We build ultra-high vacuum chambers whose detectors need one high-voltage lead each, with a grounded screen.
We want our own coaxial feedthrough on a CF16 flange, with a jack for MHV (high-voltage BNC) cable plugs.

1. Volume: 2,000 a year. Works cost: at most 80 euros each, tested.
2. Port: DN16CF to ISO 3669, with a copper gasket 21.25 mm outside, 16.2 mm inside and 2.0 mm thick. Our M4 bolts have heads 7 mm across and suit a flange 7 to 7.5 mm thick. Helium must reach the gasket for leak checks.
3. Plug, to MIL-STD-348: barrel 9.60 to 9.70 mm, contact bore 8.10 to 8.15 mm with its stop 8.4 mm deep, and two 2 mm studs, 10.97 to 11.07 mm over their tips and 4.2 mm from the mouth. The centre contact ends 1.19 to 2.08 mm below the mouth. It takes pins of 1.32 to 1.37 mm and holds the smallest with at least 0.56 N.
4. Chamber side: a plain round pin, 2.4 mm across, reaching 8 to 10 mm past the sealing face for our push-on contact. A shield plate lies close by, so nothing else may pass that face.
5. Air side: at most 38 mm above the sealing face with the plug off, to fit under our bake-out cover.
6. Electrical: 4 kV DC and 2 A, in high vacuum or vented, never during pump-down. The screen is grounded to the chamber. Matched impedance is not needed.
7. Vacuum: 1e-9 mbar, with a helium leak below 1e-9 mbar l/s. No plastics, and no trapped air that bleeds into the chamber.
8. Bake: repeated, to 400 °C, with the plug off.
9. Loads: a 400 N pull on the locked plug and a 20 N push on the centre contact.
10. Service: a worn centre contact must be replaceable from the air side without breaking vacuum.

# The design

**What the brief really asks**

The port, the plug and the chamber-side pin are fixed by others. What remains is to carry 4 kV through a steel wall in little room, and to keep it tight through bakes. I design for 5 kV to leave a margin.

Heat is the hard load. Stainless steel grows about 17 ppm/K, alumina 7 and the sealing alloy Kovar 5 to 6. The mechanical loads are small: 400 N outwards on the studs, 20 N inwards on the contact, and 1 bar of air pressing towards the chamber.

**Where the insulation can lie**

I want about 9.5 mm along the ceramic between live and grounded metal. Three places are possible.

- Hanging into the chamber from a joint 2.5 mm behind the sealing face, the spacing and a 2.6 mm end cap would reach 9.5 + 2.6 - 2.5 = 9.6 mm past the face. Only the pin may go there.
- Stacked on top of the flange, the 32.3 mm jack body, a 0.35 mm seal rim and the 7.2 mm flange come to 39.9 mm. The cover allows 38.
- Sunk into the flange bore, the same stack ends 32.8 mm above the face. This is the layout I take.

The seal's rim, foremost inside the flange apart from the pin, then lies 0.15 mm behind the sealing face.

**Keeping steel away from the ceramic**

Brazing the alumina straight into stainless looks simplest. Cooling from about 840 °C, the steel would shrink 10 ppm/K x 820 K = 0.8% more than the ceramic, far beyond its elastic range, and every bake would work the joint again.

So the ceramic is brazed only to Kovar: a sleeve round its 7 mm collar and a cap on its vacuum end. Both have 0.35 mm walls. The sleeve's rim is welded to a steel cuff on the jack body, 0.5 mm thick and 2 mm long, standing free of the flange. At 400 °C the steel wants to grow 5.4 mm x 11.5 ppm/K x 380 K = 0.024 mm more in radius than the rim, and two thin lips share that. The sleeve's neck is centred in the body with 0.1 mm of play and 0.3 mm of end room, so it can slide.

**Designing for 5 kV**

The bare vacuum surface is 6.8 mm of tail, 1.1 mm of cone and 1.6 mm of collar: 9.5 mm, or 0.53 kV/mm at 5 kV. The least metal gap there, cap to sleeve, is (9.05 - 5.0)/2 = 2.0 mm. On the air side the path along the nose is about 16 mm.

The conductor lies in the ceramic with 0.1 mm of air round it. Under the grounded collar that thin layer would take about 43% of the voltage at switch-on, 1.7 kV at 4 kV, and would discharge. The ceramic's bore is therefore metallised and joined to the cap, which leaves no field in that air.

**A spring to survive the bake**

Slitting the conductor's own end would save a piece, but the brazing furnace would soften it. Beryllium copper is the familiar contact spring, but it is aged near 320 °C and would soften in a 400 °C bake. I use 17-4PH stainless, aged at 480 °C, as a separate socket screwed on after the furnace. That also makes it replaceable.

Four tines, 6.8 mm long, end in a land of 1.15 mm. The largest pin spreads each by (1.37 - 1.15)/2 = 0.11 mm. An untapered tine would see 3 x 197,000 x 0.11 x 0.31 / 6.5² = 480 MPa, under half of yield, and the taper lowers it.

The socket grows more than its Kovar stud, which on a flat seat would stretch the M1.8 thread. It sits instead on a 90 degree cone. From seat to thread is about 0.9 mm and the cone's mean radius is 1.0 mm, so the lengthening and the widening nearly cancel.

**Jack and flange: two pieces of steel**

Turned as one piece, the 25.6 mm above the flange would come out of 34 mm bar. Cutting the body from bar of about 14 mm saves roughly 150 g of chips each. With the cost aim in mind, I accept one weld for that. Both pieces are 304.

The body drops in from the air side onto a ledge 5.0 mm above the sealing face. Thin lips are laser welded from the vacuum side, so the crevice behind them opens to air. A relief 1.4 mm wide and 1 mm deep round the lip keeps heat from the knife edge.

The studs are milled from a solid collar. Pressed pins would have only 0.73 mm of barrel wall to hold them.

**Making 2,000 a year**

- The metal pieces are turned, so none needs a press tool. The flange's face, recess and knife edge are cut in one chucking.
- Sleeve and cap are each turned complete from bar in one chucking, then tumbled and nickel plated.
- The conductor is cut from 2.4 mm rod and only its ends are worked.
- The socket is drilled from behind, which leaves the contact land at the tip, then slit. No tine is bent to size.
- The alumina is pressed isostatically, sintered, and ground where it locates or seals.
- Bought: three silver-copper rings of 0.3 mm wire. Each has a seat beside its joint, so one furnace cycle makes all three brazes.

**Order of assembly**

1. Stand the sleeve rim upward on a graphite block and drop the insulator in, nose down.
2. Lay the collar and cap rings, fit the cap, pass the conductor through stud first, and lay the pin ring.
3. Braze, cool slowly and leak test.
4. Weld the body into the flange.
5. Push the brazed insert in from the vacuum side and weld its rim to the cuff.
6. Screw the socket on to 0.03 N m with a cross key in its slits.
7. Test leakage, continuity and voltage.

**Check against the brief**

1. Cost: not costed, so the 80 euros stay open until pieces, assembly and tests are priced. The split body, the single furnace cycle and the absence of press tools for the metal pieces serve it.
2. Port: met. The flange is 7.2 mm thick with standard CF sizes. Bolt heads clear the body by 3.7 mm. Two grooves reach 10.3 mm from the axis, inside the gasket's rim at 10.6 mm.
3. Plug: sizes met, with barrel 9.65, bore 8.13 below its lead-in, studs 11.0 over their tips and socket 1.5 mm below the mouth. Grip: to be tested. I estimate 1.0 N, or 0.6 N if friction is low.
4. Pin: met, 2.4 mm across and 8.6 mm past the face, with all else behind it.
5. Height: met, 32.8 mm.
6. Electrical: 4 kV is to be tested on every unit. The tightest air gap, nose to sleeve, is 0.95 mm, and I expect discharge there at about 4.3 to 5 kV, a thin margin over 4 kV and short of my 5 kV. A wider sleeve mouth or a thinner nose must open that gap before release. Current: the conductor's 3.5 milliohms and about 4 in the socket lose some 0.03 W at 2 A, which is harmless; the contact resistance is to be tested. Grounding is met, through the weld between body and flange.
7. Vacuum: leakage to be tested on every unit. No plastics and no trapped air: met, as the fitting crevices open to the air side.
8. Bake: to be tested. The cuff may yield slightly at its weld, so its fatigue life must be worked out once the buyer gives the number of bakes. Long spells near 400 °C also embrittle 17-4PH; the tines must be proven after the full baking time, or their alloy changed. Creep could loosen the socket, so first articles get a loosening-torque test after baking.
9. Pull: not yet shown. Stud shear is 400/(2 x 3.14) = 64 MPa, and a weld 0.3 mm deep sees 400/(π x 11.75 x 0.3) = 36 MPa, while 304 yields in shear at about 118. But the studs also bend the 0.73 mm barrel wall at their feet, and that stress is still to be calculated. Push: met, with 20/(π x 2.4 x 1.2) = 2.2 MPa in the pin's braze, the most heavily loaded of the three, where silver-copper carries over 100.
10. Service: met. The socket unscrews through the mouth, outside the vacuum barrier.

The trade-offs: a plain BNC plug will not lock on this jack, impedance varies along it, halogens would attack the filler, and a leaking unit is replaced whole. The socket's wall beside its thread is only 0.33 mm.

design.py (build123d, millimetres) builds the pieces and their assembly, and ends with product, the parts list, where each made piece names the folder of its shop programs. Its other words: joins: how the copies of a body hold; order: each copy with the way it comes from, and how far; show: about six seconds of the product at work; stands: false if it is held, hung or bolted down; mounted: what a wall, door or bench holds; part_of: the larger machine; limbs: a latch, tab or flap that bends as part of its piece; yearly: how many are made in a year; spec: the ratings, loads, sizes and flows of such a product.

FILE: design.py
from math import degrees, radians, sqrt, tan

from build123d import *


# Flange: DN16CF to ISO 3669
FLANGE_D, FLANGE_T, RIM_CHAMFER = 33.8, 7.2, 0.5
BOLTS, BOLT_CIRCLE, BOLT_START, BOLT_HOLE_D, BOLT_SINK_D = 6, 27, 30, 4.4, 5.2
BOLT_DEBURR_D = 4.8  # on the sealing face
RECESS_D, RECESS_DEPTH = 21.4, 1.2  # takes a CF16 copper gasket
KNIFE_D, KNIFE_DEPTH, KNIFE_FLANK, KNIFE_BACK = 18.3, 0.65, 20, 30
ROOT_LAND = 0.45  # between the flank and the recess wall, under the gasket's rim
GROOVE_W, GROOVE_DEPTH, GROOVE_END_R, GROOVE_ANGLE = 2, 1.3, 11.3, 120  # leak-check grooves
POCKET_DEPTH = 2.5  # keeps both welds behind the sealing face
RELIEF_W, RELIEF_DEPTH = 1.4, 1  # keeps the weld's heat off the knife edge
BODY_SEAT_D = 12.7
LIP_BORE_D, LIP_WALL, LIP_L = 11.8, 0.7, 2.5  # weld lips of flange and shell

# Shell: MHV (high-voltage BNC) jack after MIL-STD-348; a plain BNC plug does not lock on it
BODY_D, BODY_H = 12.6, 15
BARREL_D, BARREL_L, MOUTH_R = 9.65, 10.6, 0.3
MOUTH_D, MOUTH_L, LEAD_D, LEAD_L, CONTACT_D, STOP_DEPTH = 8.8, 0.3, 8.45, 5, 8.13, 8.4
STUD_D, STUD_SPAN, STUD_DEPTH, STUD_ANGLE = 2, 11, 4.2, 81
WELL_D = 7.3  # below the stop, for the plug's projecting insulation
HOLLOW_D, HOLLOW_DEPTH, LIP_PLAY = 9.8, 13.5, 0.05
CUFF_WALL, CUFF_L = 0.5, 2  # stands free of the flange and shares the strain of a bake with the sleeve
GUIDE_PLAY, END_PLAY = 0.1, 0.3  # the sleeve's neck is centred but free to slide
LEAD_CHAMFER = 0.2  # where one piece enters another
EDGE_BREAK = 0.1

# Sleeve and cap: thin seals of low expansion, brazed to the alumina
SEAL_WALL, SEAL_LAP, SEAL_FLOOR = 0.35, 1.4, 0.4
BRAZE_PLAY, CERAMIC_PLAY = 0.05, 0.1  # on diameter; metallising and nickel take 0.04 of the second
SLEEVE_L, SLEEVE_MOUTH_D, SLEEVE_CONE = 15, 6.4, 30
CAP_L, CAP_R = 2.6, 0.5
FILLER_WIRE = 0.3  # silver-copper rings

# Insulator: its bore is metallised and live, so the air round the conductor carries no field
INSULATOR_D, INSULATOR_BORE_D, INSULATOR_DEPTH, NOSE_R = 4.5, 2.6, 3.5, 0.2
COLLAR_D, COLLAR_L, TAIL_D, SPIGOT_D = 7, 3, 5.5, 4.2
SEAL_SPACING = 9.5  # from the earthed sleeve to the live cap, for 5 kV

# Conductor
PIN_D, PIN_OUT = 2.4, 8.6  # takes a push-on contact
THREAD_D, THREAD_PITCH, THREAD_L, UNDERCUT_D, UNDERCUT_W = 1.8, 0.35, 3.2, 1.35, 0.8  # carries the socket
SEAT_D = 2.2  # a 90 degree cone: the socket's widening in a bake offsets its lengthening, so it stays tight

# Socket: takes a plug pin of 1.32 to 1.37; as in MHV it ends 1.19 to 2.08 below the mouth and is 2.31 across at most when mated
SOCKET_DEPTH, SOCKET_TIP_D, SOCKET_MOUTH_D, SOCKET_SINK, PLUG_PIN_D = 1.5, 2.05, 1.15, 0.15, 1.37
SOCKET_D, SOCKET_L, SOCKET_LAND, DRILL_POINT, TINE_L, TAPPED_L = 2.45, 11, 0.4, 140, 6.8, 3.8
SLIT_W, SLIT_ANGLE = 0.4, 72  # the thinnest saw

# Sizes that follow
FLANK_D = RECESS_D - 2 * ROOT_LAND
KNIFE_ROOT = KNIFE_DEPTH + (FLANK_D - KNIFE_D) / 2 * tan(radians(KNIFE_FLANK))
KNIFE_FOOT_D = KNIFE_D - 2 * (RECESS_DEPTH - KNIFE_DEPTH) * tan(radians(KNIFE_BACK))
RELIEF_D = LIP_BORE_D + 2 * LIP_WALL
POCKET_D = RELIEF_D + 2 * RELIEF_W
LIP_D = LIP_BORE_D - LIP_PLAY
LEDGE = POCKET_DEPTH + LIP_L
CUFF_D = HOLLOW_D + 2 * CUFF_WALL
BODY_FOOT = CUFF_L + LIP_L
BODY_L = CUFF_L + FLANGE_T - POCKET_DEPTH + BODY_H
SHELL_L = BODY_L + BARREL_L
SKIRT_D = HOLLOW_D - LIP_PLAY
SKIRT_BORE_D = SKIRT_D - 2 * SEAL_WALL
NECK_BORE_D = COLLAR_D + CERAMIC_PLAY
NECK_D = NECK_BORE_D + 2 * SEAL_WALL
COLLAR_SEAT = SLEEVE_L - SEAL_FLOOR
NECK_START = COLLAR_SEAT - SEAL_LAP
SKIRT_L = NECK_START - (SKIRT_D - NECK_D) / 2 / tan(radians(SLEEVE_CONE))
GUIDE_D, GUIDE_DEPTH = NECK_D + GUIDE_PLAY, SLEEVE_L - SEAL_WALL + END_PLAY
CAP_BORE_D, CAP_HOLE_D = SPIGOT_D + CERAMIC_PLAY, PIN_D + BRAZE_PLAY
CAP_D, CAP_NECK_D = CAP_BORE_D + 2 * SEAL_WALL, CAP_HOLE_D + 2 * SEAL_WALL
CAP_NECK_L = CAP_L - SEAL_LAP - SEAL_FLOOR
SPIGOT_L = SEAL_LAP + FILLER_WIRE
COLLAR_TOP = SEAL_SPACING + 2 * SEAL_LAP
SEAT_TOP, SEAT_FOOT = (SEAT_D - THREAD_D) / 2, (SEAT_D - PIN_D) / 2
THREAD_START = SEAT_TOP + UNDERCUT_W
SOCKET_BORE_D = THREAD_D - THREAD_PITCH
TINE_ROOT = SOCKET_L - TINE_L
TINES = {"tine 1": (1, 1), "tine 2": (-1, 1), "tine 3": (-1, -1), "tine 4": (1, -1)}
TINE_AT = (SOCKET_D + SOCKET_BORE_D) / 4 / sqrt(2)
TINE_SPREAD = degrees((PLUG_PIN_D - SOCKET_MOUTH_D) / 2 / (TINE_L - SOCKET_LAND))

# Heights above the pin's tip
SHELL_Z = PIN_OUT + POCKET_DEPTH - CUFF_L
MOUTH_Z = SHELL_Z + SHELL_L
SLEEVE_Z = SHELL_Z - SEAL_WALL
INSULATOR_Z = SLEEVE_Z + COLLAR_SEAT - COLLAR_TOP
INSULATOR_L = MOUTH_Z - INSULATOR_DEPTH - INSULATOR_Z
CAP_Z = INSULATOR_Z + SEAL_LAP - CAP_L
COLLAR_RING_Z = SLEEVE_Z + NECK_START + CERAMIC_PLAY / 2 / tan(radians(SLEEVE_CONE)) - FILLER_WIRE / 2 / tan(radians(SLEEVE_CONE / 2))
SOCKET_Z = MOUTH_Z - SOCKET_DEPTH - SOCKET_L
CONDUCTOR_L = SOCKET_Z + THREAD_L

IN_VACUUM = ["Flange-1", "Shell-1", "Sleeve-1", "Insulator-1", "Cap-1", "Conductor-1", "Collar ring-1", "Cap ring-1", "Pin ring-1"]
UP = (Align.CENTER, Align.CENTER, Align.MIN)


def rim(part, d, z):
    """The round edge of diameter d at height z."""
    return [e for e in part.edges().filter_by(GeomType.CIRCLE) if abs(e.radius - d / 2) + abs(e.arc_center.Z - z) < 1e-4]


def make_flange():
    with BuildPart() as flange:
        Cylinder(FLANGE_D / 2, FLANGE_T, align=UP)
        chamfer(flange.edges().filter_by(GeomType.CIRCLE), RIM_CHAMFER)
        with Locations((0, 0, FLANGE_T)):  # the shell's body sits on the ledge
            CounterBoreHole(LIP_BORE_D / 2, BODY_SEAT_D / 2, FLANGE_T - LEDGE)
        chamfer(rim(flange, LIP_BORE_D, LEDGE), EDGE_BREAK)
        with BuildSketch(Plane.XZ):  # gasket recess, knife edge, weld pocket and relief
            Polygon((0, 0), (RECESS_D / 2, 0), (RECESS_D / 2, KNIFE_ROOT), (FLANK_D / 2, KNIFE_ROOT), (KNIFE_D / 2, KNIFE_DEPTH),
                    (KNIFE_FOOT_D / 2, RECESS_DEPTH), (0, RECESS_DEPTH), align=None)
            Rectangle(POCKET_D / 2, POCKET_DEPTH, align=Align.MIN)
            with Locations((RELIEF_D / 2, POCKET_DEPTH)):
                Rectangle(RELIEF_W, RELIEF_DEPTH, align=Align.MIN)
        revolve(axis=Axis.Z, mode=Mode.SUBTRACT)
        with BuildSketch():  # two grooves let helium reach the gasket
            with PolarLocations(FLANGE_D / 2, 2):
                SlotCenterToCenter(FLANGE_D - 2 * GROOVE_END_R, GROOVE_W)
        extrude(amount=GROOVE_DEPTH, mode=Mode.SUBTRACT)
        for face, sink_d in ((Plane.XY.offset(FLANGE_T), BOLT_SINK_D), (-Plane.XY, BOLT_DEBURR_D)):
            with Locations(face), PolarLocations(BOLT_CIRCLE / 2, BOLTS, BOLT_START):
                CounterSinkHole(BOLT_HOLE_D / 2, sink_d / 2, counter_sink_angle=90)
    return flange.part


def make_shell():
    with BuildPart() as shell:
        with BuildSketch(Plane.YZ):  # bayonet studs, their tips turned
            with Locations((0, SHELL_L - STUD_DEPTH)):
                Circle(STUD_D / 2)
        extrude(amount=STUD_SPAN, both=True)
        Cylinder(STUD_SPAN / 2, SHELL_L, align=UP, rotation=(0, 0, 90), mode=Mode.INTERSECT)
        Cylinder(BARREL_D / 2, SHELL_L, align=UP, rotation=(0, 0, 90))
        for d, foot in ((CUFF_D, 0), (LIP_D, CUFF_L), (BODY_D, BODY_FOOT)):
            with Locations((0, 0, foot)):
                Cylinder(d / 2, BODY_L - foot, align=UP)
        Cylinder(HOLLOW_D / 2, HOLLOW_DEPTH, align=UP, mode=Mode.SUBTRACT)
        Cylinder(GUIDE_D / 2, GUIDE_DEPTH, align=UP, mode=Mode.SUBTRACT)
        with Locations((0, 0, SHELL_L)):
            CounterBoreHole(WELL_D / 2, CONTACT_D / 2, STOP_DEPTH)
        with BuildSketch(Plane.XZ.shift_origin((0, 0, SHELL_L))):  # lead-in for the plug's outer fingers
            Polygon((0, 0), (0, -LEAD_L), (CONTACT_D / 2, -LEAD_L), (LEAD_D / 2, -MOUTH_L), (MOUTH_D / 2, 0), align=None)
        revolve(axis=Axis.Z, mode=Mode.SUBTRACT)
        fillet(rim(shell, BARREL_D, SHELL_L), MOUTH_R)
        chamfer(rim(shell, BODY_D, BODY_L) + rim(shell, BODY_D, BODY_FOOT) + rim(shell, HOLLOW_D, 0), EDGE_BREAK)
        chamfer(rim(shell, GUIDE_D, HOLLOW_DEPTH), LEAD_CHAMFER)
    return shell.part


def make_sleeve():
    with BuildPart() as sleeve:  # weld rim, skirt, cone and neck; the collar sits on the neck's floor
        with BuildSketch(Plane.XZ):
            Polygon((SKIRT_BORE_D / 2, 0), (CUFF_D / 2, 0), (CUFF_D / 2, SEAL_WALL), (SKIRT_D / 2, SEAL_WALL), (SKIRT_D / 2, SKIRT_L),
                    (NECK_D / 2, NECK_START), (NECK_D / 2, SLEEVE_L), (SLEEVE_MOUTH_D / 2, SLEEVE_L), (SLEEVE_MOUTH_D / 2, COLLAR_SEAT),
                    (NECK_BORE_D / 2, COLLAR_SEAT), (NECK_BORE_D / 2, NECK_START), (SKIRT_BORE_D / 2, SKIRT_L), align=None)
        revolve(axis=Axis.Z)
    return sleeve.part


def make_cap():
    with BuildPart() as cap:  # its floor sits on the insulator's end
        with Locations((0, 0, CAP_NECK_L)):
            Cylinder(CAP_D / 2, CAP_L - CAP_NECK_L, align=UP)
        fillet(rim(cap, CAP_D, CAP_NECK_L), CAP_R)
        Cylinder(CAP_NECK_D / 2, CAP_NECK_L, align=UP)
        with Locations((0, 0, CAP_L)):
            CounterBoreHole(CAP_HOLE_D / 2, CAP_BORE_D / 2, SEAL_LAP)
    return cap.part


def make_insulator():
    with BuildPart() as insulator:
        with BuildSketch(Plane.XZ):  # spigot for the cap, bare tail, collar for the sleeve, nose
            collar_foot = COLLAR_TOP - COLLAR_L
            Polygon((0, 0), (SPIGOT_D / 2, 0), (SPIGOT_D / 2, SPIGOT_L), (TAIL_D / 2, SPIGOT_L),
                    (TAIL_D / 2, collar_foot - (COLLAR_D - TAIL_D) / 2), (COLLAR_D / 2, collar_foot), (COLLAR_D / 2, COLLAR_TOP),
                    (INSULATOR_D / 2, COLLAR_TOP), (INSULATOR_D / 2, INSULATOR_L), (0, INSULATOR_L), align=None)
        revolve(axis=Axis.Z)
        chamfer(rim(insulator, SPIGOT_D, 0) + rim(insulator, TAIL_D, SPIGOT_L) + rim(insulator, COLLAR_D, COLLAR_TOP), EDGE_BREAK)
        fillet(rim(insulator, INSULATOR_D, INSULATOR_L) + rim(insulator, INSULATOR_D, COLLAR_TOP), NOSE_R)
        Hole(INSULATOR_BORE_D / 2)
    return insulator.part


def make_conductor():
    with BuildPart() as conductor:
        with BuildSketch(Plane.XZ):
            r = PIN_D / 2
            with BuildLine():
                RadiusArc((0, 0), (r, r), -r)
                Polyline((r, r), (r, SOCKET_Z + SEAT_FOOT), (THREAD_D / 2, SOCKET_Z + SEAT_TOP),
                         (UNDERCUT_D / 2, SOCKET_Z + SEAT_TOP), (UNDERCUT_D / 2, SOCKET_Z + THREAD_START),
                         (THREAD_D / 2, SOCKET_Z + THREAD_START), (THREAD_D / 2, CONDUCTOR_L), (0, CONDUCTOR_L), (0, 0))
            make_face()
        revolve(axis=Axis.Z)
        chamfer(rim(conductor, THREAD_D, CONDUCTOR_L), LEAD_CHAMFER)
    return conductor.part


def make_socket():
    with BuildPart() as socket:
        Cylinder(SOCKET_D / 2, TINE_ROOT, align=UP)
        with Locations((0, 0, TINE_ROOT)):
            Cone(SOCKET_D / 2, SOCKET_TIP_D / 2, TINE_L, align=UP)
        with BuildSketch(Plane.XZ):  # drilled from behind, so that only a land at the tines' tips meets the pin
            r, land = SOCKET_BORE_D / 2, SOCKET_L - SOCKET_LAND
            Polygon((0, 0), (r, 0), (r, land - (r - SOCKET_MOUTH_D / 2) / tan(radians(DRILL_POINT / 2))),
                    (SOCKET_MOUTH_D / 2, land), (0, land), align=None)
        revolve(axis=Axis.Z, mode=Mode.SUBTRACT)
        with Locations(-Plane.XY):  # thread and seat
            CounterSinkHole(THREAD_D / 2, SEAT_D / 2, TAPPED_L, counter_sink_angle=90)
        with Locations((0, 0, SOCKET_L)):
            CounterSinkHole(SOCKET_MOUTH_D / 2, SOCKET_MOUTH_D / 2 + SOCKET_SINK, counter_sink_angle=90)
        with BuildSketch(Plane.XY.offset(TINE_ROOT)):  # two crossing slits leave four tines
            Rectangle(2 * SOCKET_D, SLIT_W)
            Rectangle(SLIT_W, 2 * SOCKET_D)
        extrude(amount=TINE_L, mode=Mode.SUBTRACT)
    return socket.part


def make_ring(bore):
    """A filler ring as it is laid before the furnace"""
    with BuildPart() as ring:
        Torus((bore + FILLER_WIRE) / 2, FILLER_WIRE / 2)
    return ring.part


if __name__ == "__main__":
    assembly = Compound(children=[
        Location((0, 0, PIN_OUT), GROOVE_ANGLE) * make_flange(),  # Flange-1
        Location((0, 0, SHELL_Z), STUD_ANGLE) * make_shell(),  # Shell-1
        Location((0, 0, SLEEVE_Z)) * make_sleeve(),  # Sleeve-1
        Location((0, 0, INSULATOR_Z)) * make_insulator(),  # Insulator-1
        Location((0, 0, CAP_Z)) * make_cap(),  # Cap-1
        Location((0, 0, 0)) * make_conductor(),  # Conductor-1
        Location((0, 0, SOCKET_Z), SLIT_ANGLE) * make_socket(),  # Socket-1
        Location((0, 0, COLLAR_RING_Z)) * make_ring(COLLAR_D),  # Collar ring-1
        Location((0, 0, CAP_Z + CAP_L + FILLER_WIRE / 2)) * make_ring(SPIGOT_D),  # Cap ring-1
        Location((0, 0, CAP_Z - FILLER_WIRE / 2)) * make_ring(PIN_D),  # Pin ring-1
    ])

product = {
    "name": "DN16CF coaxial feedthrough, MHV (high-voltage BNC)",
    "yearly": 2000,
    "pieces": {
        "Flange": {"folder": "flange", "material": "stainless steel 304", "finish": "stainless steel"},
        "Shell": {"folder": "shell", "material": "stainless steel 304", "finish": "stainless steel"},
        "Sleeve": {"folder": "sleeve", "material": "nickel alloy Kovar", "finish": "nickel"},
        "Insulator": {"folder": "insulator", "material": "ceramic Al2O3", "finish": "#e3d5bd ceramic"},
        "Cap": {"folder": "cap", "material": "nickel alloy Kovar", "finish": "nickel"},
        "Conductor": {"folder": "conductor", "material": "nickel alloy Kovar", "finish": "nickel", "threads": [
            {"male": True, "d": THREAD_D, "pitch": THREAD_PITCH, "from": [0, 0, CONDUCTOR_L], "to": [0, 0, SOCKET_Z + THREAD_START]}]},
        "Socket": {"folder": "socket", "material": "stainless steel 17-4PH", "finish": "nickel", "threads": [
            {"male": False, "d": THREAD_D, "pitch": THREAD_PITCH, "from": [0, 0, 0], "to": [0, 0, TAPPED_L]}]},
        **{name: {"bought": f"braze preform Ag72Cu28 {bore} x {FILLER_WIRE}", "finish": "silver"}
           for name, bore in (("Collar ring", COLLAR_D), ("Cap ring", SPIGOT_D), ("Pin ring", PIN_D))},
    },
    "joins": [
        # the three rings melt into their joints in one vacuum furnace cycle
        ["Insulator-1", "Sleeve-1", "braze"], ["Collar ring-1", "Sleeve-1", "braze"],
        ["Cap-1", "Insulator-1", "braze"], ["Cap ring-1", "Cap-1", "braze"],
        ["Conductor-1", "Cap-1", "braze"], ["Pin ring-1", "Cap-1", "braze"],
        # laser welds on the vacuum side, no filler: lip to lip, then the sleeve's rim to the cuff
        ["Shell-1", "Flange-1", "weld"],
        ["Sleeve-1", "Shell-1", "weld"],
    ],
    # the plug's pin (no part of the product) spreads each tine 0.085 to 0.11; a tine bends all along, not at its root
    "limbs": [{"name": name, "of": "Socket-1", "range": [0, TINE_SPREAD],
               "box": [[min(0, x * SOCKET_D), min(0, y * SOCKET_D), TINE_ROOT], [max(0, x * SOCKET_D), max(0, y * SOCKET_D), SOCKET_L]],
               "at": Vector(x * TINE_AT, y * TINE_AT, SOCKET_Z + TINE_ROOT).rotate(Axis.Z, SLIT_ANGLE),
               "axis": Vector(-y, x).rotate(Axis.Z, SLIT_ANGLE).normalized()} for name, (x, y) in TINES.items()],
    "show": [{"move": dict.fromkeys(TINES, angle), "seconds": 1.5} for angle in (TINE_SPREAD, 0) * 2],
    "order": [
        # stacked and fired pin upward on a graphite block that carries the sleeve, centres the nose and stops the conductor's end
        {"group": "insert", "steps": [
            {"put": ["Sleeve-1"]},
            *({"put": [copy], "from": [0, 0, -1], "travel": 35} for copy in
              ("Insulator-1", "Collar ring-1", "Cap ring-1", "Cap-1", "Conductor-1", "Pin ring-1")),
        ]},
        {"put": ["Flange-1"]},
        {"put": ["Shell-1"], "from": [0, 0, 1], "travel": 10},
        {"put": ["@insert"], "from": [0, 0, -1], "travel": 35},
        # screwed onto its cone to 0.03 N m with a cross key that reaches the slits' roots
        {"put": ["Socket-1"], "from": [0, 0, 1], "travel": 15},
    ],
    "stands": False,
    "mounted": ["Flange-1"],  # by the port's six M4 bolts, over its copper gasket
    "part_of": "vacuum chamber",
    "spec": {
        "size": [FLANGE_D, FLANGE_D, MOUTH_Z],
        "grams": 51,
        "mates": [["Flange-1", "CF16 flange", [0, 0, PIN_OUT], [0, 0, -1]],
                  ["Shell-1", "MHV (high-voltage BNC) jack", [0, 0, MOUTH_Z], [0, 0, 1]],
                  ["Conductor-1", "push-on contact 2.4", [0, 0, 0], [0, 0, -1]]],
        "vacuum": IN_VACUUM, "wetted": IN_VACUUM,
        "mbar": 1e-10, "bar": 1, "bake_c": 450, "range_c": [-200, 450],  # bare; 165 C with a plug
        "volts": 5000, "amps": 3,  # DC, with the chamber under 1e-4 mbar or vented
        "loads": [{"in": "Sleeve-1", "bar": 1},  # the air presses from outside on a vacuum within
                  {"on": "Shell-1", "newtons": 445, "way": [0, 0, 1], "at": [0, 0, MOUTH_Z - STUD_DEPTH]},  # proof pull on the bayonet
                  {"on": "Socket-1", "newtons": 27, "way": [0, 0, -1], "at": [0, 0, MOUTH_Z - SOCKET_DEPTH]}],  # push on the contact
    },
}
